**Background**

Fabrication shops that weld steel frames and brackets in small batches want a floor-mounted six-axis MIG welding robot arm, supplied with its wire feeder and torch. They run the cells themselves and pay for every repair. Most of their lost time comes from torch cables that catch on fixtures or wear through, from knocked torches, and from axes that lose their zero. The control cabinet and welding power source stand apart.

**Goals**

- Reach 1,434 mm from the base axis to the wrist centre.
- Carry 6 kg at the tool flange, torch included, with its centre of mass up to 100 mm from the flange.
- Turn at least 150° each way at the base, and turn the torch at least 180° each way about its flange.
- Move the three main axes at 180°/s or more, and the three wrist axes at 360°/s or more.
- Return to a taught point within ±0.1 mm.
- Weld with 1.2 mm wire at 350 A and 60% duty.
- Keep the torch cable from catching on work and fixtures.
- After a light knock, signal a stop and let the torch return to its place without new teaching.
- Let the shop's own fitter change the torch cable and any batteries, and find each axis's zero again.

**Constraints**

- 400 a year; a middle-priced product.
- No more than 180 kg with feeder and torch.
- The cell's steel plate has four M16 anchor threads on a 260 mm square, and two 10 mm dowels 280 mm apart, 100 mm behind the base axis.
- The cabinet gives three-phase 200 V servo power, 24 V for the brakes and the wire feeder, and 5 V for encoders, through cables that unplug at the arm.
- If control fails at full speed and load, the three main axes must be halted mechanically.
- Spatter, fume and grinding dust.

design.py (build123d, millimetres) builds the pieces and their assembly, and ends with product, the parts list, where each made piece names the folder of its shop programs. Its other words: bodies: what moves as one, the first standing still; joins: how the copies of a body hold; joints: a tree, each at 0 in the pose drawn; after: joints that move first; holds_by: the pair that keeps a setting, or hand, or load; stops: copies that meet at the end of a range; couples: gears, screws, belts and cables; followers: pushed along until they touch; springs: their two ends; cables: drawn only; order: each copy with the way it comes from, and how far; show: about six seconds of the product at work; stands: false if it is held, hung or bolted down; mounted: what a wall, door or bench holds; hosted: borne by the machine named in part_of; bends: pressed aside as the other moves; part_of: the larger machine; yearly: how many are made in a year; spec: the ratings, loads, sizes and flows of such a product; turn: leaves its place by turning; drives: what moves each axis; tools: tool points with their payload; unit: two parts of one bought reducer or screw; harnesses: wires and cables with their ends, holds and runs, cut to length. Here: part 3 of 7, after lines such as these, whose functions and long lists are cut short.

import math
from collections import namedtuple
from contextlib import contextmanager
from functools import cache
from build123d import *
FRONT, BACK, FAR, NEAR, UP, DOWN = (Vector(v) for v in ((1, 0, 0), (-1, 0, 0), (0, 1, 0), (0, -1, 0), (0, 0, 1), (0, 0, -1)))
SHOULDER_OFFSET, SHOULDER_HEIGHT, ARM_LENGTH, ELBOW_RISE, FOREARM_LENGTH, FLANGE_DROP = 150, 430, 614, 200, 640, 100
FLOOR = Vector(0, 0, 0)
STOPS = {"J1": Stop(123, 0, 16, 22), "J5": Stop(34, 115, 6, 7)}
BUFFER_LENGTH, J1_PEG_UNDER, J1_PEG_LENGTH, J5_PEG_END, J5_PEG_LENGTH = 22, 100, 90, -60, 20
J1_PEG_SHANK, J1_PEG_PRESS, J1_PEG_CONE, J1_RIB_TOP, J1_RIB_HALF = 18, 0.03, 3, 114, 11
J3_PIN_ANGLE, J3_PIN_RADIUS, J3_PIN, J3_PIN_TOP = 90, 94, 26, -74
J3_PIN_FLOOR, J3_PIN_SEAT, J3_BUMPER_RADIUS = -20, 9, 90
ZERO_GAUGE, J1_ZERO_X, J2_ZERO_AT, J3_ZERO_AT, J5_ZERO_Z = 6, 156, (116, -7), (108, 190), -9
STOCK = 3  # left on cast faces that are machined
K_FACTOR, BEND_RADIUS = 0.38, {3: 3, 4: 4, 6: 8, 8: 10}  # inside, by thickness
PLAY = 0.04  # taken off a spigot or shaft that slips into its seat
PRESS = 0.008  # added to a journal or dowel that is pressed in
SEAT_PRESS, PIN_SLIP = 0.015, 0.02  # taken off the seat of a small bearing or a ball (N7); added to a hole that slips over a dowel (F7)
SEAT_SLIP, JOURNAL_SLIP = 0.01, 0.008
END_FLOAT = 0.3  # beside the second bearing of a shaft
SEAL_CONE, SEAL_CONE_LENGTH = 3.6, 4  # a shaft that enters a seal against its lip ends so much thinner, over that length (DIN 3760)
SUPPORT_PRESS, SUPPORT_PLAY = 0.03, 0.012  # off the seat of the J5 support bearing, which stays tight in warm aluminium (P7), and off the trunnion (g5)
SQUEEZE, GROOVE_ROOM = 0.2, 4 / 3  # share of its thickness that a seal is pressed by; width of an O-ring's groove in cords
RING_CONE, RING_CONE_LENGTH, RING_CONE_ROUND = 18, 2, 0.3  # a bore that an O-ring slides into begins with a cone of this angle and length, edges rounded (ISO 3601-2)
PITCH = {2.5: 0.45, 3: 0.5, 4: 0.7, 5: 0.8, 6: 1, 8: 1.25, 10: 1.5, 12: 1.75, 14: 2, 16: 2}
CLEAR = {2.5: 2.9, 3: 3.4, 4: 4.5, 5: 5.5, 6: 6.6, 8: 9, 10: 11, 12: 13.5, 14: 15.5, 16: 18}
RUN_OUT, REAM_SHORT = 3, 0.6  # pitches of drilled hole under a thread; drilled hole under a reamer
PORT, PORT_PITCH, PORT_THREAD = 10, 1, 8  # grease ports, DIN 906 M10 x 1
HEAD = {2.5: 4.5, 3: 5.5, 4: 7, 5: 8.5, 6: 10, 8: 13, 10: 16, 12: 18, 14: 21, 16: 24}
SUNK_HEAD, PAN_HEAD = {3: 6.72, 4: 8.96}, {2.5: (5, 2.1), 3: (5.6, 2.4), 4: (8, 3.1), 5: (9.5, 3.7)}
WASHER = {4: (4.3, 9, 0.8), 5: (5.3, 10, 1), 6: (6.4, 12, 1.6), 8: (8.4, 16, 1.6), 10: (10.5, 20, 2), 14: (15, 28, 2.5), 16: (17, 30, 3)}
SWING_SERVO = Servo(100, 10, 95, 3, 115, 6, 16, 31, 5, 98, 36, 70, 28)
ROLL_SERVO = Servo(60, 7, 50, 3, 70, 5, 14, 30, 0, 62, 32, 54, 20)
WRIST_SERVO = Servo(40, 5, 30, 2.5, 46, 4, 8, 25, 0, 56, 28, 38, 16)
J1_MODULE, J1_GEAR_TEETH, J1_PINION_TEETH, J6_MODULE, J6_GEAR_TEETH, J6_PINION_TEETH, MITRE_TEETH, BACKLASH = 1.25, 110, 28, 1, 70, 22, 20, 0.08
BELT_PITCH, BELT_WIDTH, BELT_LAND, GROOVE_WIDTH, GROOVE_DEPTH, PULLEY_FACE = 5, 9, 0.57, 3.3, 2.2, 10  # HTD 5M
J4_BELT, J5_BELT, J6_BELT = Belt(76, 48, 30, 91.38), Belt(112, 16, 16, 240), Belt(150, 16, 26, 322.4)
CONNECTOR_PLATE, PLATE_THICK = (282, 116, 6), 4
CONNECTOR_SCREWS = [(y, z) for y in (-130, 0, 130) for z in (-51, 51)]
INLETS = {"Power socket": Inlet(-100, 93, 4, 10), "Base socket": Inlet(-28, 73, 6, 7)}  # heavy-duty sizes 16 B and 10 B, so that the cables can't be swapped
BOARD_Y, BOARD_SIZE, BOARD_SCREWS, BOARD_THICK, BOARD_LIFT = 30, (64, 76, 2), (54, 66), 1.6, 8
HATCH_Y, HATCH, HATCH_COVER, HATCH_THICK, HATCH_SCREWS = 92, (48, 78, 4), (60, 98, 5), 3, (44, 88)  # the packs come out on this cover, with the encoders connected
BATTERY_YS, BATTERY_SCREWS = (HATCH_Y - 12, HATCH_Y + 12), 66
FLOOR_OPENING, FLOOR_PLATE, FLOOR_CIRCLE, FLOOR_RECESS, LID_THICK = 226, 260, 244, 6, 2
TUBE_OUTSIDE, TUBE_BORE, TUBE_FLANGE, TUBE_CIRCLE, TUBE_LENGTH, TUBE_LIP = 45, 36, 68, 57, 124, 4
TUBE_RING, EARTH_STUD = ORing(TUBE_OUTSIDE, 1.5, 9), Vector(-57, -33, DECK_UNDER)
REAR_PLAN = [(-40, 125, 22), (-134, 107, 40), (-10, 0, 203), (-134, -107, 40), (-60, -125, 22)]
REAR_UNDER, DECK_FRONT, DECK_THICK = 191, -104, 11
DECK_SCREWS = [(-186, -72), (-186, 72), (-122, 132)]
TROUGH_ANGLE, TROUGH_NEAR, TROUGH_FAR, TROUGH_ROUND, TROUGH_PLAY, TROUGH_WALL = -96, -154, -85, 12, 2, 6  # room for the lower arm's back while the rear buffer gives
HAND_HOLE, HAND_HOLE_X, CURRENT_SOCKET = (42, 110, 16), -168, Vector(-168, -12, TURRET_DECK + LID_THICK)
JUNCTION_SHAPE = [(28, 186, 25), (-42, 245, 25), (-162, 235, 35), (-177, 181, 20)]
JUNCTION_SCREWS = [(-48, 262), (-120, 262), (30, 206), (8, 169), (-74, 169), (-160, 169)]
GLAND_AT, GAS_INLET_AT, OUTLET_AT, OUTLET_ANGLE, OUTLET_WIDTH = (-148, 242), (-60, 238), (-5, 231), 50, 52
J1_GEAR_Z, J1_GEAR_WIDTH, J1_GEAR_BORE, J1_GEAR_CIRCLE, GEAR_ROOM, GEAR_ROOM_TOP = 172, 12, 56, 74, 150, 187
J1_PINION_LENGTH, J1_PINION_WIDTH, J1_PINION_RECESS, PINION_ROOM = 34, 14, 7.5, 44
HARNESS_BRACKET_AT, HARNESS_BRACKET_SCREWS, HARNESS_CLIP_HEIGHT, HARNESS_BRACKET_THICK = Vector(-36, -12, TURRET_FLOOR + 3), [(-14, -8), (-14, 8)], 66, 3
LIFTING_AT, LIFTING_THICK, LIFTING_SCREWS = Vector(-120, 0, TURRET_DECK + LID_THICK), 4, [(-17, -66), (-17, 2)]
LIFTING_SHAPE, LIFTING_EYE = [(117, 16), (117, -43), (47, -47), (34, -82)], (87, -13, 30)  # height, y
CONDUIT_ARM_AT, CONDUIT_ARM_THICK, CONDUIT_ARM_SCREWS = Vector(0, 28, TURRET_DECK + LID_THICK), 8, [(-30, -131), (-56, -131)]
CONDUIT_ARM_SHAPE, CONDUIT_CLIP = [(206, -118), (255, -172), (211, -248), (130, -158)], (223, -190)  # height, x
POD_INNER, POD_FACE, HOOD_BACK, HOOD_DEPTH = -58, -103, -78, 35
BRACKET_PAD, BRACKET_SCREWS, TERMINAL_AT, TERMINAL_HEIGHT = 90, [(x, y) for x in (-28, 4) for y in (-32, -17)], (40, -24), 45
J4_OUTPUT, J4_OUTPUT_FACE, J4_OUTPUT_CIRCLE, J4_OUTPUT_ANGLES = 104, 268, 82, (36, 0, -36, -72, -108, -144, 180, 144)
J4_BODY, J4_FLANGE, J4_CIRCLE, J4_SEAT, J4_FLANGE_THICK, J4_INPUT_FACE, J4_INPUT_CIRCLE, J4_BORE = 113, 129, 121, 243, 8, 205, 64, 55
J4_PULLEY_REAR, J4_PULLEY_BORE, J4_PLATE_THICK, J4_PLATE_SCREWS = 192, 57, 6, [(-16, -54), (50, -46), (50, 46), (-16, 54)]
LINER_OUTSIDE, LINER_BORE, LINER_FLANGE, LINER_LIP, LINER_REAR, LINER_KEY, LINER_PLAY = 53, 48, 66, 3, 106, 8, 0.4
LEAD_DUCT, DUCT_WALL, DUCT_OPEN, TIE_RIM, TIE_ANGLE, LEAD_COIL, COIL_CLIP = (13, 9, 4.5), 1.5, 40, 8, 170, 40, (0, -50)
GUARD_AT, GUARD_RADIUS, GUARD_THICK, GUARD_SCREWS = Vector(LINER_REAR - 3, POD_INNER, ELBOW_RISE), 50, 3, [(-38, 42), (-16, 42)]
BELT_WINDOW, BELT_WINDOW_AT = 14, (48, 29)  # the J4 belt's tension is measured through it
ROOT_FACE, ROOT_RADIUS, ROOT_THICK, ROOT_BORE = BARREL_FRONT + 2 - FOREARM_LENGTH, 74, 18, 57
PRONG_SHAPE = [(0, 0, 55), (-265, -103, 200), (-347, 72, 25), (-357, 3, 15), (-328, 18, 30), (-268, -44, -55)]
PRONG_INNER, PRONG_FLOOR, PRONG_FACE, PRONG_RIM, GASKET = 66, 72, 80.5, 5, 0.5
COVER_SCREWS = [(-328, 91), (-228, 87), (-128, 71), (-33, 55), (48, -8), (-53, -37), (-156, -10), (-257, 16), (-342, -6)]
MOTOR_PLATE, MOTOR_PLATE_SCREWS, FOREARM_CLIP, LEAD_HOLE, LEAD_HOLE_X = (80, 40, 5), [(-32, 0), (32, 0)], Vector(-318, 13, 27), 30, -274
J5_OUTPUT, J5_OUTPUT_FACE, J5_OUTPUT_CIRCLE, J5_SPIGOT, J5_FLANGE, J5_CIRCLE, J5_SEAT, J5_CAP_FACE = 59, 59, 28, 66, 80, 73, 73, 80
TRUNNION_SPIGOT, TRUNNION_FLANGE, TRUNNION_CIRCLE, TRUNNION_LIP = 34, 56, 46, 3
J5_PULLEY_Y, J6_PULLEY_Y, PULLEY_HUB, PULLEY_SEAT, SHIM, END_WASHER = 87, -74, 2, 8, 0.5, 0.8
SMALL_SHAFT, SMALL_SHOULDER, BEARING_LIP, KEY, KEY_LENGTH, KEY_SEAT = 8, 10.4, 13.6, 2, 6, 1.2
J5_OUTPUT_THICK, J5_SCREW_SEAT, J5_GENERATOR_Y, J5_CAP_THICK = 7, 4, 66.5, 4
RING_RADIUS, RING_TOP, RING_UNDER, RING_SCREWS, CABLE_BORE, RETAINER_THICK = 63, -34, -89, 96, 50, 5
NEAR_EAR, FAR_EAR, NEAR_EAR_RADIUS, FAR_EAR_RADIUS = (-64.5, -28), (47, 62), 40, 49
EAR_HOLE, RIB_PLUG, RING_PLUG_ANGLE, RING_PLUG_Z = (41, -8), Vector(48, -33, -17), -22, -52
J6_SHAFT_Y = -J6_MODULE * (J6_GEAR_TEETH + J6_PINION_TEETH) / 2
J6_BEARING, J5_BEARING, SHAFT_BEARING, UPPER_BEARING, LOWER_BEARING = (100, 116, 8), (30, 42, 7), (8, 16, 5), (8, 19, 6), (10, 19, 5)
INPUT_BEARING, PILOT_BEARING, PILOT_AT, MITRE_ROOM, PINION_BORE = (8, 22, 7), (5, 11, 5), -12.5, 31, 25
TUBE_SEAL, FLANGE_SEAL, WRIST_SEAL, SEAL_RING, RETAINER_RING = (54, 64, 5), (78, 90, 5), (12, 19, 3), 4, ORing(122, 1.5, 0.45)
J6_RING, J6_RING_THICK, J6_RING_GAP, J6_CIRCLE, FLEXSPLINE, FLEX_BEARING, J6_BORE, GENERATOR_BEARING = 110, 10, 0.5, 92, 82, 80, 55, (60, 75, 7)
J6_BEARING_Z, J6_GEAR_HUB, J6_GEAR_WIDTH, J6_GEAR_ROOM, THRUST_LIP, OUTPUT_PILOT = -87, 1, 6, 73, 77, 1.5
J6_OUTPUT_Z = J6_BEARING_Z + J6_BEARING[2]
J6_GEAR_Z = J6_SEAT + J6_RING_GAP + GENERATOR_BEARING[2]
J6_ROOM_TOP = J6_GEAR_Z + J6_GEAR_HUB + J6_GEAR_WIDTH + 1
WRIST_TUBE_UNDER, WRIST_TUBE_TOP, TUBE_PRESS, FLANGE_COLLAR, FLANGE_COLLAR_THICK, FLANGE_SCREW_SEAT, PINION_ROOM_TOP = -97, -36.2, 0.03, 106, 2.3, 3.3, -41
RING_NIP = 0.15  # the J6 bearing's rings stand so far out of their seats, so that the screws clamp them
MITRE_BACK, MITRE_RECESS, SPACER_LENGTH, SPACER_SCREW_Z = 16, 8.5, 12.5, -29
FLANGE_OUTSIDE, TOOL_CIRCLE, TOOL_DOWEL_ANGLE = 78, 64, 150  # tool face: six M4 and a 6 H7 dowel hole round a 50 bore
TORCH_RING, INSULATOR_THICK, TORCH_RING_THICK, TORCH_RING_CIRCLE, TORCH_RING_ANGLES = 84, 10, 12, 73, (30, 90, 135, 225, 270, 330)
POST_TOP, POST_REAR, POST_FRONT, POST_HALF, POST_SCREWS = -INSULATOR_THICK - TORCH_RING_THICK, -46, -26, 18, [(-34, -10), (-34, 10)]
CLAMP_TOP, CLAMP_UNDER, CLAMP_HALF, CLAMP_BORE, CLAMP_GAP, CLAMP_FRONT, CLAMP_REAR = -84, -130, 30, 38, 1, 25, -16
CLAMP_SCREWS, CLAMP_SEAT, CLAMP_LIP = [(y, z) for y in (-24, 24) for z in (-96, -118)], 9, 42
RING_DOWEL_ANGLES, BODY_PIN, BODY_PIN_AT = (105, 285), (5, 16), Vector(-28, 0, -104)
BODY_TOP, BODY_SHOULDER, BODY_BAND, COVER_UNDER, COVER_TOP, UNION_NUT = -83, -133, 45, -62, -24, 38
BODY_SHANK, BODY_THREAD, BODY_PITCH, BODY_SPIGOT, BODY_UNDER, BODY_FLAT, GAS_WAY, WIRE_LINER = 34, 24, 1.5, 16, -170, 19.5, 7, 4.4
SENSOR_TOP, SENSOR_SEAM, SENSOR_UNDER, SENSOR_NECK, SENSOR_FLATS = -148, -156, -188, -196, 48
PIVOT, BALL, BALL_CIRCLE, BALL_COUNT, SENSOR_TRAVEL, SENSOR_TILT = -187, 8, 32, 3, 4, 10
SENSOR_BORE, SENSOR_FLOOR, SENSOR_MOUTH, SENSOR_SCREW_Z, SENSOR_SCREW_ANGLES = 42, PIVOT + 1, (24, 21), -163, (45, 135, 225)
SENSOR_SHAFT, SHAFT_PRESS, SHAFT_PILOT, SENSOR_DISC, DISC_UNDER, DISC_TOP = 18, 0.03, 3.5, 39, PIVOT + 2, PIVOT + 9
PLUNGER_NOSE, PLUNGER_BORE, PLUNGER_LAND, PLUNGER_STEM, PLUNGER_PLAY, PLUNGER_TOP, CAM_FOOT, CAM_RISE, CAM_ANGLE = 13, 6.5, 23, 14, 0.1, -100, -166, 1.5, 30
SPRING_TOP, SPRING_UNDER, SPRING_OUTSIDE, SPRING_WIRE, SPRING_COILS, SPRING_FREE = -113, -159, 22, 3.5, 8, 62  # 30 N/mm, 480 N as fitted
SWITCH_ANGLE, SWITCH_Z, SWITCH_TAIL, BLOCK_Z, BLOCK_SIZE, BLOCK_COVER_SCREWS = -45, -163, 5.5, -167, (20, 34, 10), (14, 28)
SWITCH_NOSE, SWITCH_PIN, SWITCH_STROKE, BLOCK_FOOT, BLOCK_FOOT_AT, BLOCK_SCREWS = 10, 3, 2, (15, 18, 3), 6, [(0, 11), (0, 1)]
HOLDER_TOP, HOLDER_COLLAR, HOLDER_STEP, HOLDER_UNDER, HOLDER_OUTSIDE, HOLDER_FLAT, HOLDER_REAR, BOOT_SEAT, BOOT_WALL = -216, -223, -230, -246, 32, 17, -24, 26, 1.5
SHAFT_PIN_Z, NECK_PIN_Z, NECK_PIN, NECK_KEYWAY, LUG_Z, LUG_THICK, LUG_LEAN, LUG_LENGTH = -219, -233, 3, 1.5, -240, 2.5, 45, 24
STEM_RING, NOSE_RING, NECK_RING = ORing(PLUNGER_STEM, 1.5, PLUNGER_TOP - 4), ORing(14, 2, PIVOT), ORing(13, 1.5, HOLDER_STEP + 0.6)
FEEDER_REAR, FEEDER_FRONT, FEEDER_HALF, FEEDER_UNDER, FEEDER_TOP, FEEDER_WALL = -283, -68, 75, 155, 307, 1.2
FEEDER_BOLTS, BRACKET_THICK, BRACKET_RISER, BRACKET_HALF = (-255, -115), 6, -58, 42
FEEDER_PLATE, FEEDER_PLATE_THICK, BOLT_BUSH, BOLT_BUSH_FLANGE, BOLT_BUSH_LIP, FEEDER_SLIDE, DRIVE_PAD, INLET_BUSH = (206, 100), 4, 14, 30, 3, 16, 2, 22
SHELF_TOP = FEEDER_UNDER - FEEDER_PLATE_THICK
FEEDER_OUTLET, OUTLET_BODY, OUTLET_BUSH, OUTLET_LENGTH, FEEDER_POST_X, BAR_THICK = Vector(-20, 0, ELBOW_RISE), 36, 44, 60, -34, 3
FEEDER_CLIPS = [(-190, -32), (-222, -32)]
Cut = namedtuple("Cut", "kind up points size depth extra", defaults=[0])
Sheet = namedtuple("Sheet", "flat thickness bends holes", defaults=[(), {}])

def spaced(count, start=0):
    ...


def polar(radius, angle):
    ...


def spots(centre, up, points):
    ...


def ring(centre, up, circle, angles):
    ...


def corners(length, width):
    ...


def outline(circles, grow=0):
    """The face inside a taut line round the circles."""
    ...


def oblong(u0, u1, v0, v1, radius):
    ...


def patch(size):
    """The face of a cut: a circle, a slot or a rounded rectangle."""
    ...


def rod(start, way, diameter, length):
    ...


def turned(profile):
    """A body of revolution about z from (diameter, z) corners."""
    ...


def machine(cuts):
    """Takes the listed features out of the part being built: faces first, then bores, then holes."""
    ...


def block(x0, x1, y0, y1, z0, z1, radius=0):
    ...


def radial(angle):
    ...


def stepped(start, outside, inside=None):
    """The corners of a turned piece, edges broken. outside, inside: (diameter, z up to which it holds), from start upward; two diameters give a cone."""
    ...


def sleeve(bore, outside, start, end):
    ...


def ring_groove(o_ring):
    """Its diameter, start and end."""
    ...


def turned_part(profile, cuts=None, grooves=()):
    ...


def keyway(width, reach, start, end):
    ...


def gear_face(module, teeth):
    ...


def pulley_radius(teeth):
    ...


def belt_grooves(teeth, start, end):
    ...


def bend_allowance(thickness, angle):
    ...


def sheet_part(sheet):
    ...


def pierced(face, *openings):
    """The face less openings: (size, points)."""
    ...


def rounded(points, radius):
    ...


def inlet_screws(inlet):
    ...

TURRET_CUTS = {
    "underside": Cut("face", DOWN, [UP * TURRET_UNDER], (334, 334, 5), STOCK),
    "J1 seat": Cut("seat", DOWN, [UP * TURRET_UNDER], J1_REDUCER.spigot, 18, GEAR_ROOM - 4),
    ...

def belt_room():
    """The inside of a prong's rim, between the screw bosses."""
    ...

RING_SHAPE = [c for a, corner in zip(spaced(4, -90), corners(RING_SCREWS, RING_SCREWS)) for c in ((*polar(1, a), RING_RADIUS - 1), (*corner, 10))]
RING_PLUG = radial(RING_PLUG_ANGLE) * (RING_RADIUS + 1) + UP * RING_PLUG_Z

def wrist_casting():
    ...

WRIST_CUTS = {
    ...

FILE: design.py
    "gear outlet": Cut("tap", (radial(RING_PLUG_ANGLE) + DOWN * 0.16).normalized(), [RING_PLUG + radial(RING_PLUG_ANGLE)], 6, 10, 30),
    "port seat": Cut("pad", UP, [Vector(0, J6_SHAFT_Y, NEAR_EAR_RADIUS + 2)], 24, STOCK),
    "grease port": Cut("port", UP, [Vector(0, J6_SHAFT_Y, NEAR_EAR_RADIUS + 2)], PORT, PORT_THREAD + 3, 30),
}


def make_wrist_body():
    with BuildPart() as wrist:
        add(wrist_casting())
        machine(WRIST_CUTS)
    return wrist.part


# ---------------------------------------------------------------- gears, shafts and pulleys

def counterbores(up, points, screw, seat, through):
    return {"counterbores": Cut("drill", up, points, HEAD[screw] + 0.5, seat), "screw holes": Cut("drill", up, [p - up * seat for p in points], CLEAR[screw], through - seat + 1)}


def coned(d, end):
    """The last steps of a shaft that a seal's lip climbs onto."""
    return [(d, end - SEAL_CONE_LENGTH), ((d, d - SEAL_CONE), end)]


def key_seats(*levels):
    return Cut("pocket", FRONT, [Vector(SMALL_SHAFT / 2, 0, z) for z in levels], (KEY, KEY_LENGTH, KEY / 2), KEY_SEAT)


def geared(profile, module, teeth, start, end, cuts=None):
    with BuildPart() as gear:
        add(turned_part(profile, cuts))
        gaps = Face(Wire.make_circle(module * (teeth + 4) / 2), [gear_face(module, teeth).outer_wire()])
        extrude(Pos(0, 0, start - 1) * gaps, end - start + 2, dir=UP, mode=Mode.SUBTRACT)
    return gear.part


STOP_PIN = stepped(0, [(J3_PIN - SUPPORT_PLAY, J3_PIN_FLOOR - J3_PIN_TOP)], [(CLEAR[10], J3_PIN_FLOOR - J3_PIN_TOP - J3_PIN_SEAT), (HEAD[10] + 1, J3_PIN_FLOOR - J3_PIN_TOP)])


def make_stop_pin():
    return turned_part(STOP_PIN)


J1_PEG_FIT = J1_PEG_SHANK + J1_PEG_PRESS
J1_PEG = stepped(0, [(STOPS["J1"].peg, BUFFER_LENGTH), ((STOPS["J1"].peg, J1_PEG_FIT), BUFFER_LENGTH + J1_PEG_CONE), (J1_PEG_FIT, J1_PEG_LENGTH - J1_PEG_CONE),
                     ((J1_PEG_FIT, STOPS["J1"].peg), J1_PEG_LENGTH)])


def make_j1_stop_peg():
    return turned_part(J1_PEG)


TUBE_TOP = TUBE_LENGTH - TUBE_LIP
GUIDE_TUBE = stepped(-TUBE_LIP, [(TUBE_FLANGE, 0), *coned(TUBE_OUTSIDE - PLAY, TUBE_TOP)], [((TUBE_BORE + 9, TUBE_BORE), 2), (TUBE_BORE, TUBE_TOP - 5), ((TUBE_BORE, TUBE_BORE + 3), TUBE_TOP)])
GUIDE_TUBE_CUTS = {"screw holes": Cut("drill", DOWN, ring(DOWN * TUBE_LIP, UP, TUBE_CIRCLE, spaced(3)), CLEAR[4], TUBE_LIP + 1)}


def make_guide_tube():
    return turned_part(GUIDE_TUBE, GUIDE_TUBE_CUTS, [ring_groove(TUBE_RING)])


J1_GEAR, J1_GEAR_SEAT = stepped(0, [(J1_MODULE * (J1_GEAR_TEETH + 2), J1_GEAR_WIDTH)], [(J1_GEAR_BORE, J1_GEAR_WIDTH)]), 5.5
J1_GEAR_CUTS = counterbores(UP, ring(UP * J1_GEAR_WIDTH, UP, J1_GEAR_CIRCLE, spaced(6)), 5, J1_GEAR_SEAT, J1_GEAR_WIDTH)


def make_j1_gear():
    return geared(J1_GEAR, J1_MODULE, J1_GEAR_TEETH, 0, J1_GEAR_WIDTH, J1_GEAR_CUTS)


J1_PINION = stepped(0, [(J1_MODULE * (J1_PINION_TEETH + 2), J1_PINION_WIDTH), (30, J1_PINION_LENGTH)], [(23, J1_PINION_RECESS), (SWING_SERVO.shaft, J1_PINION_LENGTH)])
J1_KEYWAY = SWING_SERVO.shaft / 2 + 2.3  # DIN 6885, 5 wide


def make_j1_pinion():
    with BuildPart() as pinion:
        add(geared(J1_PINION, J1_MODULE, J1_PINION_TEETH, 0, J1_PINION_WIDTH))
        add(keyway(SWING_SERVO.key, J1_KEYWAY, 0, J1_PINION_LENGTH), mode=Mode.SUBTRACT)
    return pinion.part


# The J4 pulley has its flange in front and the motor's behind, so that the belt, and then the motor, slide in from the rear
J4_PULLEY_WIDTH = J4_INPUT_FACE - J4_PULLEY_REAR
J4_PULLEY = stepped(0, [(2 * pulley_radius(J4_BELT.driven) + 4, J4_PULLEY_WIDTH - PULLEY_FACE), (2 * pulley_radius(J4_BELT.driven), J4_PULLEY_WIDTH)], [(J4_PULLEY_BORE, J4_PULLEY_WIDTH)])
J4_PULLEY_CUTS = {"screw holes": Cut("drill", UP, ring(UP * J4_PULLEY_WIDTH, UP, J4_INPUT_CIRCLE, spaced(6)), CLEAR[3], J4_PULLEY_WIDTH + 1)}


def make_j4_pulley():
    with BuildPart() as pulley:
        add(turned_part(J4_PULLEY, J4_PULLEY_CUTS))
        add(belt_grooves(J4_BELT.driven, J4_PULLEY_WIDTH - PULLEY_FACE, J4_PULLEY_WIDTH + 1), mode=Mode.SUBTRACT)
    return pulley.part


def make_liner():
    """The duct lies on +y, and is open outward at the rear; a cable tie goes round the rim there, through a slot."""
    rear, (wide, high, radius) = LINER_REAR - J4_OUTPUT_FACE, LEAD_DUCT
    duct = Plane((0, (LINER_BORE - high) / 2, rear))
    with BuildPart() as liner:
        add(turned(stepped(rear, [(LINER_OUTSIDE, 0), (LINER_FLANGE, LINER_LIP), (LINER_OUTSIDE, ROOT_THICK)])))
        with BuildSketch(Plane.XY.offset(rear)) as way:
            Circle(LINER_BORE / 2)
            with Locations((0, LINER_BORE / 2)):
                RectangleRounded(wide + 2 * DUCT_WALL, 2 * (high + DUCT_WALL), radius + DUCT_WALL, mode=Mode.SUBTRACT)
        extrude(way.sketch, ROOT_THICK - rear, mode=Mode.SUBTRACT)
        extrude(duct * patch(LEAD_DUCT), ROOT_THICK - rear, mode=Mode.SUBTRACT)
        add(block(-wide / 2, wide / 2, duct.origin.Y, LINER_OUTSIDE, rear, rear + DUCT_OPEN), mode=Mode.SUBTRACT)
        add(block(0, LINER_OUTSIDE, -2.5, 2.5, rear + TIE_RIM, rear + TIE_RIM + 2.5).rotate(Axis.Z, TIE_ANGLE), mode=Mode.SUBTRACT)
        add(rod(FAR * LINER_FLANGE / 2, UP, LINER_KEY, LINER_LIP))
    return liner.part

WRIST_PULLEY = stepped(0, [(13, PULLEY_HUB), (2 * pulley_radius(J5_BELT.driven), PULLEY_HUB + PULLEY_FACE)], [(SMALL_SHAFT, PULLEY_SEAT), (12, PULLEY_HUB + PULLEY_FACE)])
SMALL_KEYWAY = SMALL_SHAFT / 2 + 1  # DIN 6885, 2 wide


def make_wrist_pulley():
    with BuildPart() as pulley:
        add(turned_part(WRIST_PULLEY))
        add([*belt_grooves(J5_BELT.driven, 1, PULLEY_HUB + PULLEY_FACE + 1), keyway(KEY, SMALL_KEYWAY, 0, PULLEY_SEAT)], mode=Mode.SUBTRACT)
    return pulley.part


J5_SHAFT_END, J5_KEYS = J5_PULLEY_Y + PULLEY_SEAT - 0.3, (J5_GENERATOR_Y + 5, J5_PULLEY_Y + PULLEY_SEAT / 2)
# The bearing in the cap locates the J5 input shaft, and the one in the wrist floats; the end screw clamps generator, bearing, seal ring and pulley against the collar
J5_COLLAR, CAP_BEARING_Y, SLIP_JOURNAL = J5_OUTPUT_FACE - END_FLOAT, J5_PULLEY_Y - SHIM - SEAL_RING, SMALL_SHAFT - JOURNAL_SLIP
J5_SHAFT = stepped(J5_COLLAR - SHAFT_BEARING[2], [(SMALL_SHAFT + PRESS, J5_COLLAR), (SMALL_SHOULDER, J5_GENERATOR_Y), (SLIP_JOURNAL, J5_SHAFT_END)])
J5_SHAFT_CUTS = {"key seats": key_seats(*J5_KEYS), "end thread": Cut("tap", UP, [UP * J5_SHAFT_END], 3, 8)}


def make_j5_shaft():
    return turned_part(J5_SHAFT, J5_SHAFT_CUTS)


CAP_SHOULDER, CAP_TOP, CAP_PILOT = CAP_BEARING_Y - J5_CAP_FACE, J5_PULLEY_Y - SHIM - J5_CAP_FACE, 54
BEARING_CAP = stepped(CAP_SHOULDER - SHAFT_BEARING[2], [(CAP_PILOT - PLAY, 0), (J5_FLANGE, J5_CAP_THICK), (26, CAP_TOP)],
                      [(SHAFT_BEARING[1] - SEAT_PRESS, CAP_SHOULDER), (BEARING_LIP, CAP_TOP - WRIST_SEAL[2]), (WRIST_SEAL[1], CAP_TOP)])
BEARING_CAP_CUTS = {"screw holes": Cut("drill", UP, ring(UP * J5_CAP_THICK, UP, J5_CIRCLE, spaced(8)), CLEAR[3], J5_CAP_THICK + 1)}


def make_bearing_cap():
    return turned_part(BEARING_CAP, BEARING_CAP_CUTS)


# The J6 input shaft, the trunnion and the pinion shaft are measured from the mitre gears' apex
APEX = FAR * J6_SHAFT_Y
MITRE_END, MITRE_KEY, J6_PULLEY_AT = MITRE_RECESS + 0.3, MITRE_BACK - 3.6, J6_SHAFT_Y - J6_PULLEY_Y
J6_SHAFT_END, J6_KEYS, OUTER_BEARING_AT = J6_PULLEY_AT + PULLEY_SEAT - 0.3, (MITRE_KEY, J6_PULLEY_AT + PULLEY_SEAT / 2), MITRE_BACK + SHIM
# The input shaft runs on both sides of its mitre gear, in the trunnion and in a pilot bearing in the wrist; its end screw clamps all on it against the collar
PILOT_JOURNAL, INPUT_SHOULDER = PILOT_BEARING[0] - SUPPORT_PLAY, OUTER_BEARING_AT + INPUT_BEARING[2]
J6_SHAFT = stepped(PILOT_AT - PILOT_BEARING[2], [(PILOT_JOURNAL, PILOT_AT + 1), (6, MITRE_RECESS - 2), (SMALL_SHOULDER, MITRE_RECESS), (SLIP_JOURNAL, J6_SHAFT_END)])
J6_SHAFT_CUTS = {"key seats": key_seats(*J6_KEYS), "pulley thread": Cut("tap", UP, [UP * J6_SHAFT_END], 3, 8)}


def make_j6_shaft():
    return turned_part(J6_SHAFT, J6_SHAFT_CUTS)


# The trunnion's shoulder bears on the support bearing, so that side loads on the wrist can't close the mitre gears' backlash
TRUNNION_SHOULDER, TRUNNION_TOP = J6_SHAFT_Y - NEAR_EAR[0], J6_SHAFT_Y + PRONG_FLOOR + TRUNNION_LIP
TRUNNION = stepped(TRUNNION_SHOULDER - J5_BEARING[2], [(J5_BEARING[0] - SUPPORT_PLAY, TRUNNION_SHOULDER), (TRUNNION_SPIGOT - PLAY, TRUNNION_TOP - TRUNNION_LIP), (TRUNNION_FLANGE, TRUNNION_TOP)],
                   [(INPUT_BEARING[1] + 0.5, OUTER_BEARING_AT), (INPUT_BEARING[1] - SEAT_PRESS, INPUT_SHOULDER), (WRIST_SEAL[1], INPUT_SHOULDER + SEAL_RING), (15, TRUNNION_TOP)])
TRUNNION_CUTS = {"screw holes": Cut("drill", UP, ring(UP * TRUNNION_TOP, UP, TRUNNION_CIRCLE, spaced(4, 45)), CLEAR[3], TRUNNION_LIP + 1, SUNK_HEAD[3])}


def make_trunnion():
    return turned_part(TRUNNION, TRUNNION_CUTS)


SPACER_AT = MITRE_BACK + SHIM + UPPER_BEARING[2]
PINION_FROM, PINION_TO = -J6_ROOM_TOP, 0.5 - J6_GEAR_Z - J6_GEAR_HUB
PINION_JOURNALS = [(SMALL_SHAFT + PRESS, SPACER_AT), (LOWER_BEARING[0] + PRESS, SPACER_AT + SPACER_LENGTH + LOWER_BEARING[2])]
PINION_SHAFT = stepped(MITRE_END, [(SMALL_SHAFT - PLAY, MITRE_BACK), *PINION_JOURNALS, (12.5, PINION_FROM), (J6_MODULE * (J6_PINION_TEETH + 2), PINION_TO)])
PINION_SHAFT_CUTS = {"key seat": key_seats(MITRE_KEY), "mitre thread": Cut("tap", DOWN, [UP * MITRE_END], 3, 8)}


def make_pinion_shaft():
    return geared(PINION_SHAFT, J6_MODULE, J6_PINION_TEETH, PINION_FROM, PINION_TO, PINION_SHAFT_CUTS)


SPACER = stepped(0, [(UPPER_BEARING[1] - PLAY, SPACER_LENGTH - END_FLOAT)], [(15, SPACER_LENGTH - END_FLOAT)])


def make_bearing_spacer():
    return turned_part(SPACER)


J6_GEAR_TOP, J6_KEYWAY = J6_GEAR_HUB + J6_GEAR_WIDTH, GENERATOR_BEARING[0] / 2 + 1  # DIN 6885, 2 wide
J6_GEAR = stepped(0, [(GENERATOR_BEARING[0] + 4, J6_GEAR_HUB), (J6_MODULE * (J6_GEAR_TEETH + 2), J6_GEAR_TOP)], [(GENERATOR_BEARING[0] - TUBE_PRESS, J6_GEAR_TOP)])


def make_j6_gear():
    with BuildPart() as gear:
        add(geared(J6_GEAR, J6_MODULE, J6_GEAR_TEETH, J6_GEAR_HUB, J6_GEAR_TOP))
        add(keyway(KEY, J6_KEYWAY, 0, J6_GEAR_TOP), mode=Mode.SUBTRACT)
    return gear.part


# The output spline clamps the J6 bearing against the flange's collar. The flange holds the generator's lower bearing, and the tube
FLANGE_SHOULDER, FLANGE_HEIGHT = FLANGE_DROP + J6_BEARING_Z, FLANGE_DROP + J6_OUTPUT_Z
COLLAR_UNDER, FLANGE_TOP, FLANGE_POCKET = FLANGE_SHOULDER - FLANGE_COLLAR_THICK, FLANGE_HEIGHT + OUTPUT_PILOT, FLANGE_HEIGHT + OUTPUT_PILOT - GENERATOR_BEARING[2]
TUBE_SEAT = FLANGE_DROP + WRIST_TUBE_UNDER, FLANGE_POCKET - 0.5
TOOL_FLANGE = stepped(0, [((FLANGE_OUTSIDE - 2, FLANGE_OUTSIDE), 2), (FLANGE_OUTSIDE, COLLAR_UNDER), (FLANGE_COLLAR, FLANGE_SHOULDER), (J6_BEARING[0], FLANGE_HEIGHT - RING_NIP), (FLEXSPLINE - SUPPORT_PLAY, FLANGE_TOP)],
                      [(CABLE_BORE, TUBE_SEAT[0]), (TUBE_SEAL[0], TUBE_SEAT[1]), (70, FLANGE_POCKET), (GENERATOR_BEARING[1] + SEAT_SLIP, FLANGE_TOP)])
TOOL_DOWEL = radial(TOOL_DOWEL_ANGLE) * TOOL_CIRCLE / 2
TOOL_FLANGE_CUTS = {**counterbores(DOWN, ring(UP * COLLAR_UNDER, UP, J6_CIRCLE, spaced(8)), 3, FLANGE_SCREW_SEAT, FLANGE_HEIGHT - COLLAR_UNDER),
                    "tool threads": Cut("tap", DOWN, ring(FLOOR, UP, TOOL_CIRCLE, spaced(6)), 4, 8), "dowel hole": Cut("ream", DOWN, [TOOL_DOWEL], 6, 6),
                    "zero slot": Cut("pocket", DOWN, [FAR * (FLANGE_OUTSIDE / 2 + 3)], (ZERO_GAUGE, 12, 1.2), 4)}


def make_tool_flange():
    return turned_part(TOOL_FLANGE, TOOL_FLANGE_CUTS)


WRIST_TUBE = stepped(WRIST_TUBE_UNDER, coned(TUBE_SEAL[0] + TUBE_PRESS, WRIST_TUBE_TOP), [(CABLE_BORE, WRIST_TUBE_TOP)])


def make_wrist_tube():
    """Keeps the torch cable off the wave generator, and runs in the upper seal; a lip of the wrist body covers its thin end."""
    return turned_part(WRIST_TUBE)


# ---------------------------------------------------------------- sheet metal

# The retainer's spigot centres it and clamps the J6 bearing
RETAINER_BOSS, RETAINER_RISE, RETAINER_PLAY, RETAINER_SPIGOT, RETAINER_RECESS = 108, 3, 0.2, J6_BEARING_Z - RING_UNDER, FLANGE_COLLAR_THICK + 0.5
RETAINER = Sheet(pierced(outline(RING_SHAPE), (FLANGE_OUTSIDE + 2, [(0, 0)])), RETAINER_SPIGOT + RETAINER_THICK + RETAINER_RISE)
RETAINER_CUTS = {"step": Cut("around", UP, [UP * RETAINER.thickness], RETAINER_BOSS, RETAINER_RISE, 160),
                 "screw holes": Cut("drill", UP, spots(UP * (RETAINER_SPIGOT + RETAINER_THICK), UP, corners(RING_SCREWS, RING_SCREWS)), CLEAR[4], RETAINER_THICK + 0.5, SUNK_HEAD[4]),
                 "zero slot": Cut("pocket", UP, [Vector(0, -(RETAINER_BOSS + FLANGE_OUTSIDE) / 4, RETAINER.thickness)], (ZERO_GAUGE, 24, ZERO_GAUGE / 2), 1),
                 "spigot": Cut("around", DOWN, [FLOOR], J6_BEARING[1] - RETAINER_PLAY, RETAINER_SPIGOT, 160),
                 "collar room": Cut("bore", DOWN, [FLOOR], J6_RING, RETAINER_RECESS, FLANGE_OUTSIDE),
                 "seal seat": Cut("seat", DOWN, [UP * RETAINER_RECESS], FLANGE_SEAL[1], FLANGE_SEAL[2] + END_FLOAT, FLANGE_OUTSIDE),
                 "O-ring groove": Cut("channel", DOWN, [UP * RETAINER_SPIGOT], (RETAINER_RING.outside - RETAINER_RING.cord, GROOVE_ROOM * RETAINER_RING.cord, 0, 360),
                                      (1 - SQUEEZE) * RETAINER_RING.cord - RING_NIP)}


def make_retainer():
    with BuildPart() as retainer:
        add(sheet_part(RETAINER))
        machine(RETAINER_CUTS)
    return retainer.part


def tapped(thickness, size, points):
    return Cut("tap", UP, spots(UP * thickness, UP, points), size, thickness + 2 * PITCH[size])


SOCKET_HOLES = [p for inlet in INLETS.values() for p in inlet_screws(inlet)]
BOARD_HOLES = [(BOARD_Y + u, v) for u, v in corners(*BOARD_SCREWS)]
BATTERY_HOLES = [(y, way * BATTERY_SCREWS / 2) for y in BATTERY_YS for way in (-1, 1)]
HATCH_HOLES = [(HATCH_Y + u, v) for u, v in corners(*HATCH_SCREWS)]
REAR_PLATE = Sheet(pierced(patch(CONNECTOR_PLATE), (CLEAR[5], CONNECTOR_SCREWS), *(((36, inlet.length - 7, 3), [(inlet.y, 0)]) for inlet in INLETS.values()), (CLEAR[3], BOARD_HOLES),
                           (HATCH, [(HATCH_Y, 0)])), PLATE_THICK, holes={"socket threads": tapped(PLATE_THICK, 4, SOCKET_HOLES), "hatch threads": tapped(PLATE_THICK, 3, HATCH_HOLES)})


def make_connector_plate():
    return sheet_part(REAR_PLATE)


BATTERY_COVER = Sheet(pierced(Pos(HATCH_Y, 0) * patch(HATCH_COVER), (CLEAR[3], HATCH_HOLES)), HATCH_THICK, holes={"battery threads": tapped(HATCH_THICK, 3, BATTERY_HOLES)})


def make_battery_cover():
    return sheet_part(BATTERY_COVER)


FLOOR_LID = Sheet(pierced(patch(FLOOR_PLATE), (CLEAR[5], [polar(FLOOR_CIRCLE / 2, a) for a in spaced(4, 45)])), LID_THICK)


def make_floor_plate():
    return sheet_part(FLOOR_LID)


GLAND_THREAD, GAS_THREAD, CURRENT_THREAD = 32, 12, 24
JUNCTION_COVER = Sheet(pierced(outline(JUNCTION_SHAPE), (CLEAR[5], JUNCTION_SCREWS), (GLAND_THREAD + 0.4, [GLAND_AT]), (GAS_THREAD + 0.4, [GAS_INLET_AT])), LID_THICK)


def make_junction_cover():
    return sheet_part(JUNCTION_COVER)


TURRET_COVER = Sheet(pierced(outline(REAR_PLAN, -1), (CLEAR[5], DECK_SCREWS), (CURRENT_THREAD + 0.4, [(CURRENT_SOCKET.X, CURRENT_SOCKET.Y)]), ((400, 400, 1), [(DECK_FRONT + 200, 0), (DECK_FRONT, TROUGH_FAR - 199)]),
                             *((CLEAR[TURRET_CUTS[name].size], [(p.X, p.Y) for p in TURRET_CUTS[name].points]) for name in ("lifting threads", "conduit arm threads"))), LID_THICK)


def make_turret_cover():
    return sheet_part(TURRET_COVER)


LIFTING_PLATE = Sheet(pierced(rounded([(-29, LIFTING_SHAPE[-1][1]), *LIFTING_SHAPE[::-1], (-29, LIFTING_SHAPE[0][1])], 8), (CLEAR[8], LIFTING_SCREWS), (LIFTING_EYE[2], [LIFTING_EYE[:2]])),
                      LIFTING_THICK, [(0, 90)])


def make_lifting_plate():
    return sheet_part(LIFTING_PLATE)


CONDUIT_ARM = Sheet(rounded([(-67, -144), (35, -144), *CONDUIT_ARM_SHAPE[::-1], (-67, CONDUIT_ARM_SHAPE[0][1])], 4), CONDUIT_ARM_THICK, [(0, 90)],
                    {"screw holes": Cut("drill", UP, spots(UP * CONDUIT_ARM_THICK, UP, CONDUIT_ARM_SCREWS), CLEAR[6], CONDUIT_ARM_THICK + 1),
                     "clip thread": tapped(CONDUIT_ARM_THICK, 5, [CONDUIT_CLIP])})


def make_conduit_arm():
    return sheet_part(CONDUIT_ARM)


HARNESS_BRACKET = Sheet(pierced(outline(oblong(-22, HARNESS_CLIP_HEIGHT + 9, -16, 16, 3)), (CLEAR[5], [*HARNESS_BRACKET_SCREWS, (HARNESS_CLIP_HEIGHT, 0)])), HARNESS_BRACKET_THICK, [(0, 90)])


def make_harness_bracket():
    return sheet_part(HARNESS_BRACKET)


J4_MOTOR_HOLES = [(J4_BELT.centres + u, v) for u, v in (polar(ROLL_SERVO.circle / 2, a) for a in spaced(4, 45))]
J4_PLATE = Sheet(pierced(outline([(*J4_PLATE_SCREWS[0], 10), (*J4_PLATE_SCREWS[1], 11), (J4_BELT.centres, 0, 44), (*J4_PLATE_SCREWS[2], 11), (*J4_PLATE_SCREWS[3], 10), (0, 0, 49)]),
                         ((CLEAR[6] + 4, CLEAR[6], CLEAR[6] / 2), J4_PLATE_SCREWS), (J4_BORE + 5, [(0, 0)]), (ROLL_SERVO.pilot + 0.3, [(J4_BELT.centres, 0)]), (BELT_WINDOW, [BELT_WINDOW_AT])),
                 J4_PLATE_THICK, holes={"motor threads": tapped(J4_PLATE_THICK, ROLL_SERVO.screw, J4_MOTOR_HOLES), "clip thread": tapped(J4_PLATE_THICK, 5, [COIL_CLIP])})


def make_j4_motor_plate():
    return sheet_part(J4_PLATE)


GUARD_MIDDLE = bend_allowance(GUARD_THICK, 90) / 2 - POD_INNER - GUARD_THICK - BEND_RADIUS[GUARD_THICK]
COIL_GUARD = Sheet(pierced(outline([(GUARD_MIDDLE, 0, GUARD_RADIUS), (10, 49, 5), (-42, 49, 5), (-42, 35, 5), (4, 27, -3)]), (CLEAR[5], GUARD_SCREWS), (LINER_OUTSIDE + 1, [(GUARD_MIDDLE, 0)])),
                   GUARD_THICK, [(0, 90)])


def make_coil_guard():
    """Keeps the coil of the wrist's leads on the liner"""
    return sheet_part(COIL_GUARD)


WRIST_PLATE = Sheet(pierced(patch(MOTOR_PLATE), ((CLEAR[4] + 4, CLEAR[4], CLEAR[4] / 2), MOTOR_PLATE_SCREWS), (WRIST_SERVO.pilot + 0.3, [(0, 0)]),
                            (CLEAR[4], [polar(WRIST_SERVO.circle / 2, a) for a in spaced(4, 45)])), LID_THICK)


def make_wrist_motor_plate():
    return sheet_part(WRIST_PLATE)


@cache
def gasket_sheet():
    return Sheet(pierced(outline(PRONG_SHAPE) - belt_room(), (CLEAR[4], COVER_SCREWS)), GASKET)


def make_cover_gasket():
    return sheet_part(gasket_sheet())


# The feeder bracket's flat runs rearward; the shelf's stretch of it is longer than the way back by SHELF_EXTRA
RISER_FLAT = SHELF_TOP - BRACKET_PAD - 2 * (BRACKET_THICK + BEND_RADIUS[BRACKET_THICK]) + bend_allowance(BRACKET_THICK, 90)
SHELF_EXTRA = RISER_FLAT + bend_allowance(BRACKET_THICK, 90) - BRACKET_THICK - 2 * BEND_RADIUS[BRACKET_THICK]
FEEDER_BRACKET = Sheet(pierced(outline(oblong(-60, SHELF_EXTRA - FEEDER_REAR - 2, -BRACKET_HALF, BRACKET_HALF, 6)), (CLEAR[6], [(-x, -y) for x, y in BRACKET_SCREWS]),
                               (CLEAR[8], [(-TERMINAL_AT[0], -TERMINAL_AT[1])]), ((BOLT_BUSH + 1 + FEEDER_SLIDE, BOLT_BUSH + 1, (BOLT_BUSH + 1) / 2), [(SHELF_EXTRA - x, 0) for x in FEEDER_BOLTS])),
                       BRACKET_THICK, [(-BRACKET_RISER, 90), (RISER_FLAT - BRACKET_RISER, -90)], {"clip threads": tapped(BRACKET_THICK, 5, [(SHELF_EXTRA - x, -y) for x, y in FEEDER_CLIPS])})


def make_feeder_bracket():
    return sheet_part(FEEDER_BRACKET)


INSULATING_PLATE = (*(sum(FEEDER_BOLTS) / 2 + 5 + way * FEEDER_PLATE[0] / 2 for way in (-1, 1)), -FEEDER_PLATE[1] / 2, FEEDER_PLATE[1] / 2, 0, FEEDER_PLATE_THICK)
INSULATING_PLATE_CUTS = {"bush holes": Cut("drill", UP, [Vector(x, 0, FEEDER_PLATE_THICK) for x in FEEDER_BOLTS], BOLT_BUSH, FEEDER_PLATE_THICK + 1)}


def make_insulating_plate():
    return milled_block(INSULATING_PLATE, INSULATING_PLATE_CUTS)


BOLT_BUSH_END = BRACKET_THICK + FEEDER_PLATE_THICK + 2.5
INSULATING_BUSH = stepped(-BOLT_BUSH_LIP, [(BOLT_BUSH_FLANGE, 0), (BOLT_BUSH - 0.2, BOLT_BUSH_END)], [(WASHER[10][0], BOLT_BUSH_END)])


def make_insulating_bush():
    return turned_part(INSULATING_BUSH)


# The bar slides with the feeder, by a slot under the terminal's screw
BAR_HOLE, BAR_SLOT_ENDS = (FEEDER_POST_X, 0), [(TERMINAL_AT[0] + way * FEEDER_SLIDE / 2, TERMINAL_AT[1]) for way in (-1, 1)]
CURRENT_BAR = Sheet(pierced(outline([(*p, 12) for p in (BAR_HOLE, *BAR_SLOT_ENDS)]), (CLEAR[8], [BAR_HOLE]), ((CLEAR[8] + FEEDER_SLIDE, CLEAR[8], CLEAR[8] / 2), [TERMINAL_AT])), BAR_THICK)


def make_current_bar():
    return sheet_part(CURRENT_BAR)


def make_encoder_board():
    with BuildPart() as board:
        extrude(pierced(patch(BOARD_SIZE), (3.2, corners(*BOARD_SCREWS))), BOARD_THICK, dir=UP)
    return board.part


# ---------------------------------------------------------------- torch

INSULATOR, INSULATOR_SEAT = stepped(-INSULATOR_THICK, [(TORCH_RING, 0)], [(CABLE_BORE, 0)]), 6
RING_DOWELS = ring(DOWN * INSULATOR_THICK, UP, TORCH_RING_CIRCLE, RING_DOWEL_ANGLES)
INSULATOR_CUTS = {**counterbores(DOWN, ring(DOWN * INSULATOR_THICK, UP, TOOL_CIRCLE, spaced(6)), 4, INSULATOR_SEAT, INSULATOR_THICK),
                  "ring threads": Cut("tap", DOWN, ring(DOWN * INSULATOR_THICK, UP, TORCH_RING_CIRCLE, TORCH_RING_ANGLES), 4, INSULATOR_THICK + 1.5),
                  "dowel hole": Cut("ream", DOWN, [TOOL_DOWEL + DOWN * INSULATOR_THICK], 6 + PIN_SLIP, INSULATOR_THICK + 1),
                  "ring dowel holes": Cut("ream", DOWN, RING_DOWELS, 4 + PIN_SLIP, 5.5)}


def make_insulator():
    return turned_part(INSULATOR, INSULATOR_CUTS)


RING, RING_SEAT = stepped(POST_TOP, [(TORCH_RING, -INSULATOR_THICK)], [(CABLE_BORE, -INSULATOR_THICK)]), 6
RING_CUTS = {**counterbores(UP, spots(DOWN * INSULATOR_THICK, UP, POST_SCREWS), 5, RING_SEAT, TORCH_RING_THICK),
             "ring holes": Cut("drill", UP, ring(DOWN * INSULATOR_THICK, UP, TORCH_RING_CIRCLE, TORCH_RING_ANGLES), CLEAR[4], TORCH_RING_THICK + 1),
             "dowel holes": Cut("ream", UP, RING_DOWELS, 4, 5.5)}


def make_torch_ring():
    return turned_part(RING, RING_CUTS)


def upright_bevels(name, up, x, half, size, top, under):
    return {f"{name} {word}": Cut("bevel", up, [Vector(x, way.Y * half, z) for z in (top + 1, under - 1)], size, size, way) for word, way in (("near", NEAR), ("far", FAR))}


HALF_BORE = Cut("bore", DOWN, [UP * CLAMP_UNDER], CLAMP_BORE, CLAMP_TOP - CLAMP_UNDER + 0.5)
POST_BLOCK = (POST_REAR, -CLAMP_GAP / 2, -CLAMP_HALF, CLAMP_HALF, CLAMP_UNDER, POST_TOP)
POST_CUTS = {
    "flanks": Cut("pad", BACK, [Vector(CLAMP_REAR, way * (POST_HALF + 11), (POST_TOP + CLAMP_UNDER) / 2) for way in (-1, 1)], (22, 132, 9), CLAMP_REAR - POST_REAR),
    **upright_bevels("edge", BACK, POST_REAR, POST_HALF, 6, POST_TOP, CLAMP_UNDER),
    "heel": Cut("bevel", BACK, [Vector(POST_REAR, y, CLAMP_UNDER) for y in (-POST_HALF - 1, POST_HALF + 1)], 12, 12, DOWN),
    "throat": Cut("pad", FRONT, [Vector(POST_FRONT, 0, CLAMP_TOP + 37)], (84, 74, 9), -POST_FRONT),
    "cap threads": Cut("tap", FRONT, spots(BACK * CLAMP_GAP / 2, FRONT, CLAMP_SCREWS), 5, 18),
    "half bore": HALF_BORE,
    "pin hole": Cut("ream", FRONT, [Vector(1 - CLAMP_BORE / 2, 0, BODY_PIN_AT.Z)], BODY_PIN[0], 1 - CLAMP_BORE / 2 - BODY_PIN_AT.X),
    "ring threads": Cut("tap", UP, spots(UP * POST_TOP, UP, POST_SCREWS), 5, 12),
}


def milled_block(size, cuts):
    with BuildPart() as part:
        add(block(*size))
        machine(cuts)
    return part.part


def make_torch_post():
    return milled_block(POST_BLOCK, POST_CUTS)


CAP_BLOCK = (CLAMP_GAP / 2, CLAMP_FRONT, -CLAMP_HALF, CLAMP_HALF, CLAMP_UNDER, CLAMP_TOP)
CAP_CUTS = {"half bore": HALF_BORE, **counterbores(FRONT, spots(FRONT * CLAMP_FRONT, FRONT, CLAMP_SCREWS), 5, CLAMP_FRONT - CLAMP_SEAT, CLAMP_FRONT),
            **upright_bevels("corner", FRONT, CLAMP_FRONT, CLAMP_HALF, 15, CLAMP_TOP, CLAMP_UNDER)}


def make_clamp_cap():
    return milled_block(CAP_BLOCK, CAP_CUTS)


def radial_thread(angle, z, outside, size, depth):
    return Cut("tap", radial(angle), [radial(angle) * outside / 2 + UP * z], size, depth)


CLAMP_SLEEVE = stepped(BODY_SHOULDER, [(CLAMP_LIP, CLAMP_UNDER), (CLAMP_BORE, BODY_TOP - 0.2)], [(BODY_SHANK, BODY_TOP - 0.2)])
CLAMP_SLEEVE_CUTS = {"pin slot": Cut("pocket", BACK, [Vector(-CLAMP_LIP / 2, 0, (BODY_TOP + BODY_SHOULDER) / 2)], (BODY_PIN[0] + 1, 60, BODY_PIN[0] / 2 + 0.5), 5)}


def make_clamp_sleeve():
    """Keeps the welding voltage off the post; it is open at the rear, for the pin and so that it closes."""
    return turned_part(CLAMP_SLEEVE, CLAMP_SLEEVE_CUTS)


# The welding current goes from the torch body's flat through the block, the jumper and the holder's clamp into the neck; the sensor carries none
BODY_END = BODY_TOP + BODY_SPIGOT
TORCH_BODY = stepped(BODY_UNDER, [(SENSOR_BORE - PLAY, SENSOR_TOP), (BODY_BAND, BODY_SHOULDER), (BODY_SHANK, BODY_TOP), (BODY_THREAD, BODY_END)], [(GAS_WAY, BODY_END)])
BODY_RELIEF, BODY_WALL = (BODY_THREAD - 2.4, BODY_TOP, BODY_TOP + 3), (SENSOR_BORE - PLUNGER_LAND) / 2

TORCH_BODY_CUTS = {
    "spring room": Cut("ream", DOWN, [UP * BODY_UNDER], PLUNGER_LAND, SPRING_TOP - BODY_UNDER - REAM_SHORT, True),
    "stem guide": Cut("ream", DOWN, [UP * SPRING_TOP], PLUNGER_STEM, PLUNGER_TOP + SENSOR_TRAVEL - SPRING_TOP - REAM_SHORT, True),
    "O-ring lead-in": Cut("cone", DOWN, [UP * SPRING_TOP], PLUNGER_STEM, RING_CONE_LENGTH, PLUNGER_LAND),
    "pin hole": Cut("ream", BACK, [Vector(-BODY_SHANK / 2, 0, BODY_PIN_AT.Z)], BODY_PIN[0] + PIN_SLIP, 5.5),
    "contact face": Cut("pad", FRONT, [Vector(BODY_FLAT, 0, SENSOR_TOP - 15)], (30, 28, 5.5), SENSOR_BORE / 2 - BODY_FLAT),
    "block threads": Cut("tap", FRONT, spots(Vector(BODY_FLAT, 0, BLOCK_Z), FRONT, BLOCK_SCREWS), 5, BODY_WALL + 1),
    **{f"thread at {a}": radial_thread(a, SENSOR_SCREW_Z, SENSOR_BORE, 4, BODY_WALL + 2) for a in SENSOR_SCREW_ANGLES},
    "switch thread": radial_thread(SWITCH_ANGLE, SWITCH_Z, SENSOR_BORE, 8, BODY_WALL + 3)._replace(kind="port"),
}


def make_torch_body():
    return turned_part(TORCH_BODY, TORCH_BODY_CUTS, [BODY_RELIEF])


SENSOR_CASE = stepped(SENSOR_NECK - 3, [(32, SENSOR_NECK), (44, SENSOR_UNDER), (53, SENSOR_TOP)],
                      [(SENSOR_MOUTH, SENSOR_FLOOR - 4), (SENSOR_MOUTH[1], SENSOR_FLOOR), (SENSOR_BORE, SENSOR_TOP)])
OCTAGON = [(*polar((SENSOR_FLATS / 2 - 2) / math.cos(math.pi / 8), a), 2) for a in spaced(8, 22.5)]
CASE_SEAM = (SENSOR_FLATS - 0.6, SENSOR_SEAM, SENSOR_SEAM + 0.6)
SENSOR_CASE_CUTS = {
    "flats": Cut("around", UP, [UP * SENSOR_TOP], OCTAGON, SENSOR_TOP - SENSOR_UNDER + 0.5, 54),
    "ball seats": Cut("ream", UP, ring(UP * SENSOR_FLOOR, UP, BALL_CIRCLE, spaced(BALL_COUNT)), BALL - 2 * SEAT_PRESS, SENSOR_FLOOR - PIVOT + BALL / 2 - REAM_SHORT, True),
    "window": Cut("pocket", FRONT, [Vector(SENSOR_FLATS / 2, 0, BLOCK_Z + BLOCK_FOOT_AT)], (BLOCK_FOOT[0] + 1, BLOCK_FOOT[1] + 1, BLOCK_FOOT[2] + 0.5), 5),
    **{f"screw hole at {a}": Cut("drill", radial(a), [radial(a) * SENSOR_FLATS / 2 + UP * SENSOR_SCREW_Z], CLEAR[4], 7, SUNK_HEAD[4]) for a in SENSOR_SCREW_ANGLES},
    "switch hole": Cut("drill", radial(SWITCH_ANGLE), [radial(SWITCH_ANGLE) * SENSOR_FLATS / 2 + UP * SWITCH_Z], 8.5, 7),
}


def make_sensor_case():
    return turned_part(SENSOR_CASE, SENSOR_CASE_CUTS, [CASE_SEAM])


BLOCK_LIFT = SENSOR_FLATS / 2 + 0.3 - BODY_FLAT  # its foot alone bears
BLOCK_TOP, JUMPER_BLOCK_SEAT = BLOCK_LIFT + BLOCK_SIZE[2], 5.5
JUMPER_BLOCK = (-BLOCK_SIZE[0] / 2, BLOCK_SIZE[0] / 2, -BLOCK_SIZE[1] / 2, BLOCK_SIZE[1] / 2, 0, BLOCK_TOP)
FOOT_SHAPE = [(u, v - BLOCK_FOOT_AT, BLOCK_FOOT[2]) for u, v in corners(BLOCK_FOOT[0] - 2 * BLOCK_FOOT[2], BLOCK_FOOT[1] - 2 * BLOCK_FOOT[2])]
JUMPER_BLOCK_CUTS = {"foot": Cut("around", DOWN, [FLOOR], FOOT_SHAPE, BLOCK_LIFT, 42), **counterbores(UP, spots(UP * BLOCK_TOP, UP, BLOCK_SCREWS), 5, JUMPER_BLOCK_SEAT, BLOCK_TOP),
                     "cover threads": Cut("tap", UP, spots(UP * BLOCK_TOP, UP, corners(*BLOCK_COVER_SCREWS)), 2.5, 5.5)}


def make_jumper_block():
    return milled_block(JUMPER_BLOCK, JUMPER_BLOCK_CUTS)


BLOCK_COVER = Sheet(pierced(patch((*BLOCK_SIZE[:2], 1)), (CLEAR[2.5], corners(*BLOCK_COVER_SCREWS))), LID_THICK)


def make_block_cover():
    return sheet_part(BLOCK_COVER)


SOCKET_APEX, VEE_APEX = round(PIVOT - PLUNGER_NOSE / math.sqrt(2), 2), round(PIVOT + BALL / math.sqrt(2), 2)
SENSOR_STEM = stepped(HOLDER_STEP, [(SENSOR_SHAFT - PLAY, HOLDER_STEP + SHAFT_PILOT), (SENSOR_SHAFT + SHAFT_PRESS, DISC_UNDER), (SENSOR_DISC, DISC_TOP)],
                      [(NECK_RING.outside, HOLDER_STEP + (1 - SQUEEZE) * NECK_RING.cord), (GAS_WAY, SOCKET_APEX + GAS_WAY / 2), ((GAS_WAY, NOSE_RING.outside), SOCKET_APEX + NOSE_RING.outside / 2),
                       (NOSE_RING.outside, PIVOT + 1.6), ((NOSE_RING.outside, 17.5), DISC_TOP)])
SENSOR_STEM_CUTS = {"vees": Cut("vees", DOWN, [UP * DISC_UNDER], (SENSOR_SHAFT / 2 + 5.3, SENSOR_DISC / 2 + 5, spaced(BALL_COUNT)), VEE_APEX - DISC_UNDER),
                    "keyway": Cut("pocket", FAR, [Vector(0, SENSOR_SHAFT / 2 + 1, HOLDER_STEP)], (NECK_PIN + PIN_SLIP, 2 * (HOLDER_TOP - HOLDER_STEP - 1), (NECK_PIN + PIN_SLIP) / 2), NECK_KEYWAY + 1)}


def make_sensor_shaft():
    return turned_part(SENSOR_STEM, SENSOR_STEM_CUTS)


NOSE_FACE, NOSE_DROP = polar(PLUNGER_NOSE / 2, 56)
CAM_FROM, CAM_TO = PLUNGER_LAND - PLUNGER_PLAY, PLUNGER_LAND - PLUNGER_PLAY - 2 * CAM_RISE
CAM_SLOPE = math.tan(math.radians(CAM_ANGLE))
CAM_TOP = round(CAM_FOOT + CAM_RISE / CAM_SLOPE, 1)
PLUNGER = stepped(PIVOT - NOSE_DROP, [((2 * NOSE_FACE, PLUNGER_NOSE), PIVOT), (PLUNGER_NOSE, BODY_UNDER), (CAM_FROM, CAM_FOOT), ((CAM_FROM, CAM_TO), CAM_TOP), (CAM_TO, SPRING_UNDER),
                                      (PLUNGER_STEM - PLUNGER_PLAY, PLUNGER_TOP - 1), ((PLUNGER_STEM - PLUNGER_PLAY, PLUNGER_STEM - 1), PLUNGER_TOP)], [(PLUNGER_BORE, PLUNGER_TOP)])


def make_sensor_plunger():
    """Its ball nose hands the gas on to the sensor shaft, its cone works the switch, and its hard anodising insulates"""
    with BuildPart() as plunger:
        with BuildSketch(Plane.XZ):
            with BuildLine():
                nose, equator, *others = [(d / 2, z) for d, z in PLUNGER]
                TangentArc(equator, nose, tangent=(0, -1))
                Polyline(equator, *others, nose)
            make_face()
        revolve(axis=Axis.Z)
        for d, start, end in map(ring_groove, (NOSE_RING, STEM_RING)):
            add(sleeve(d, PLUNGER_LAND, start, end), mode=Mode.SUBTRACT)
    return plunger.part
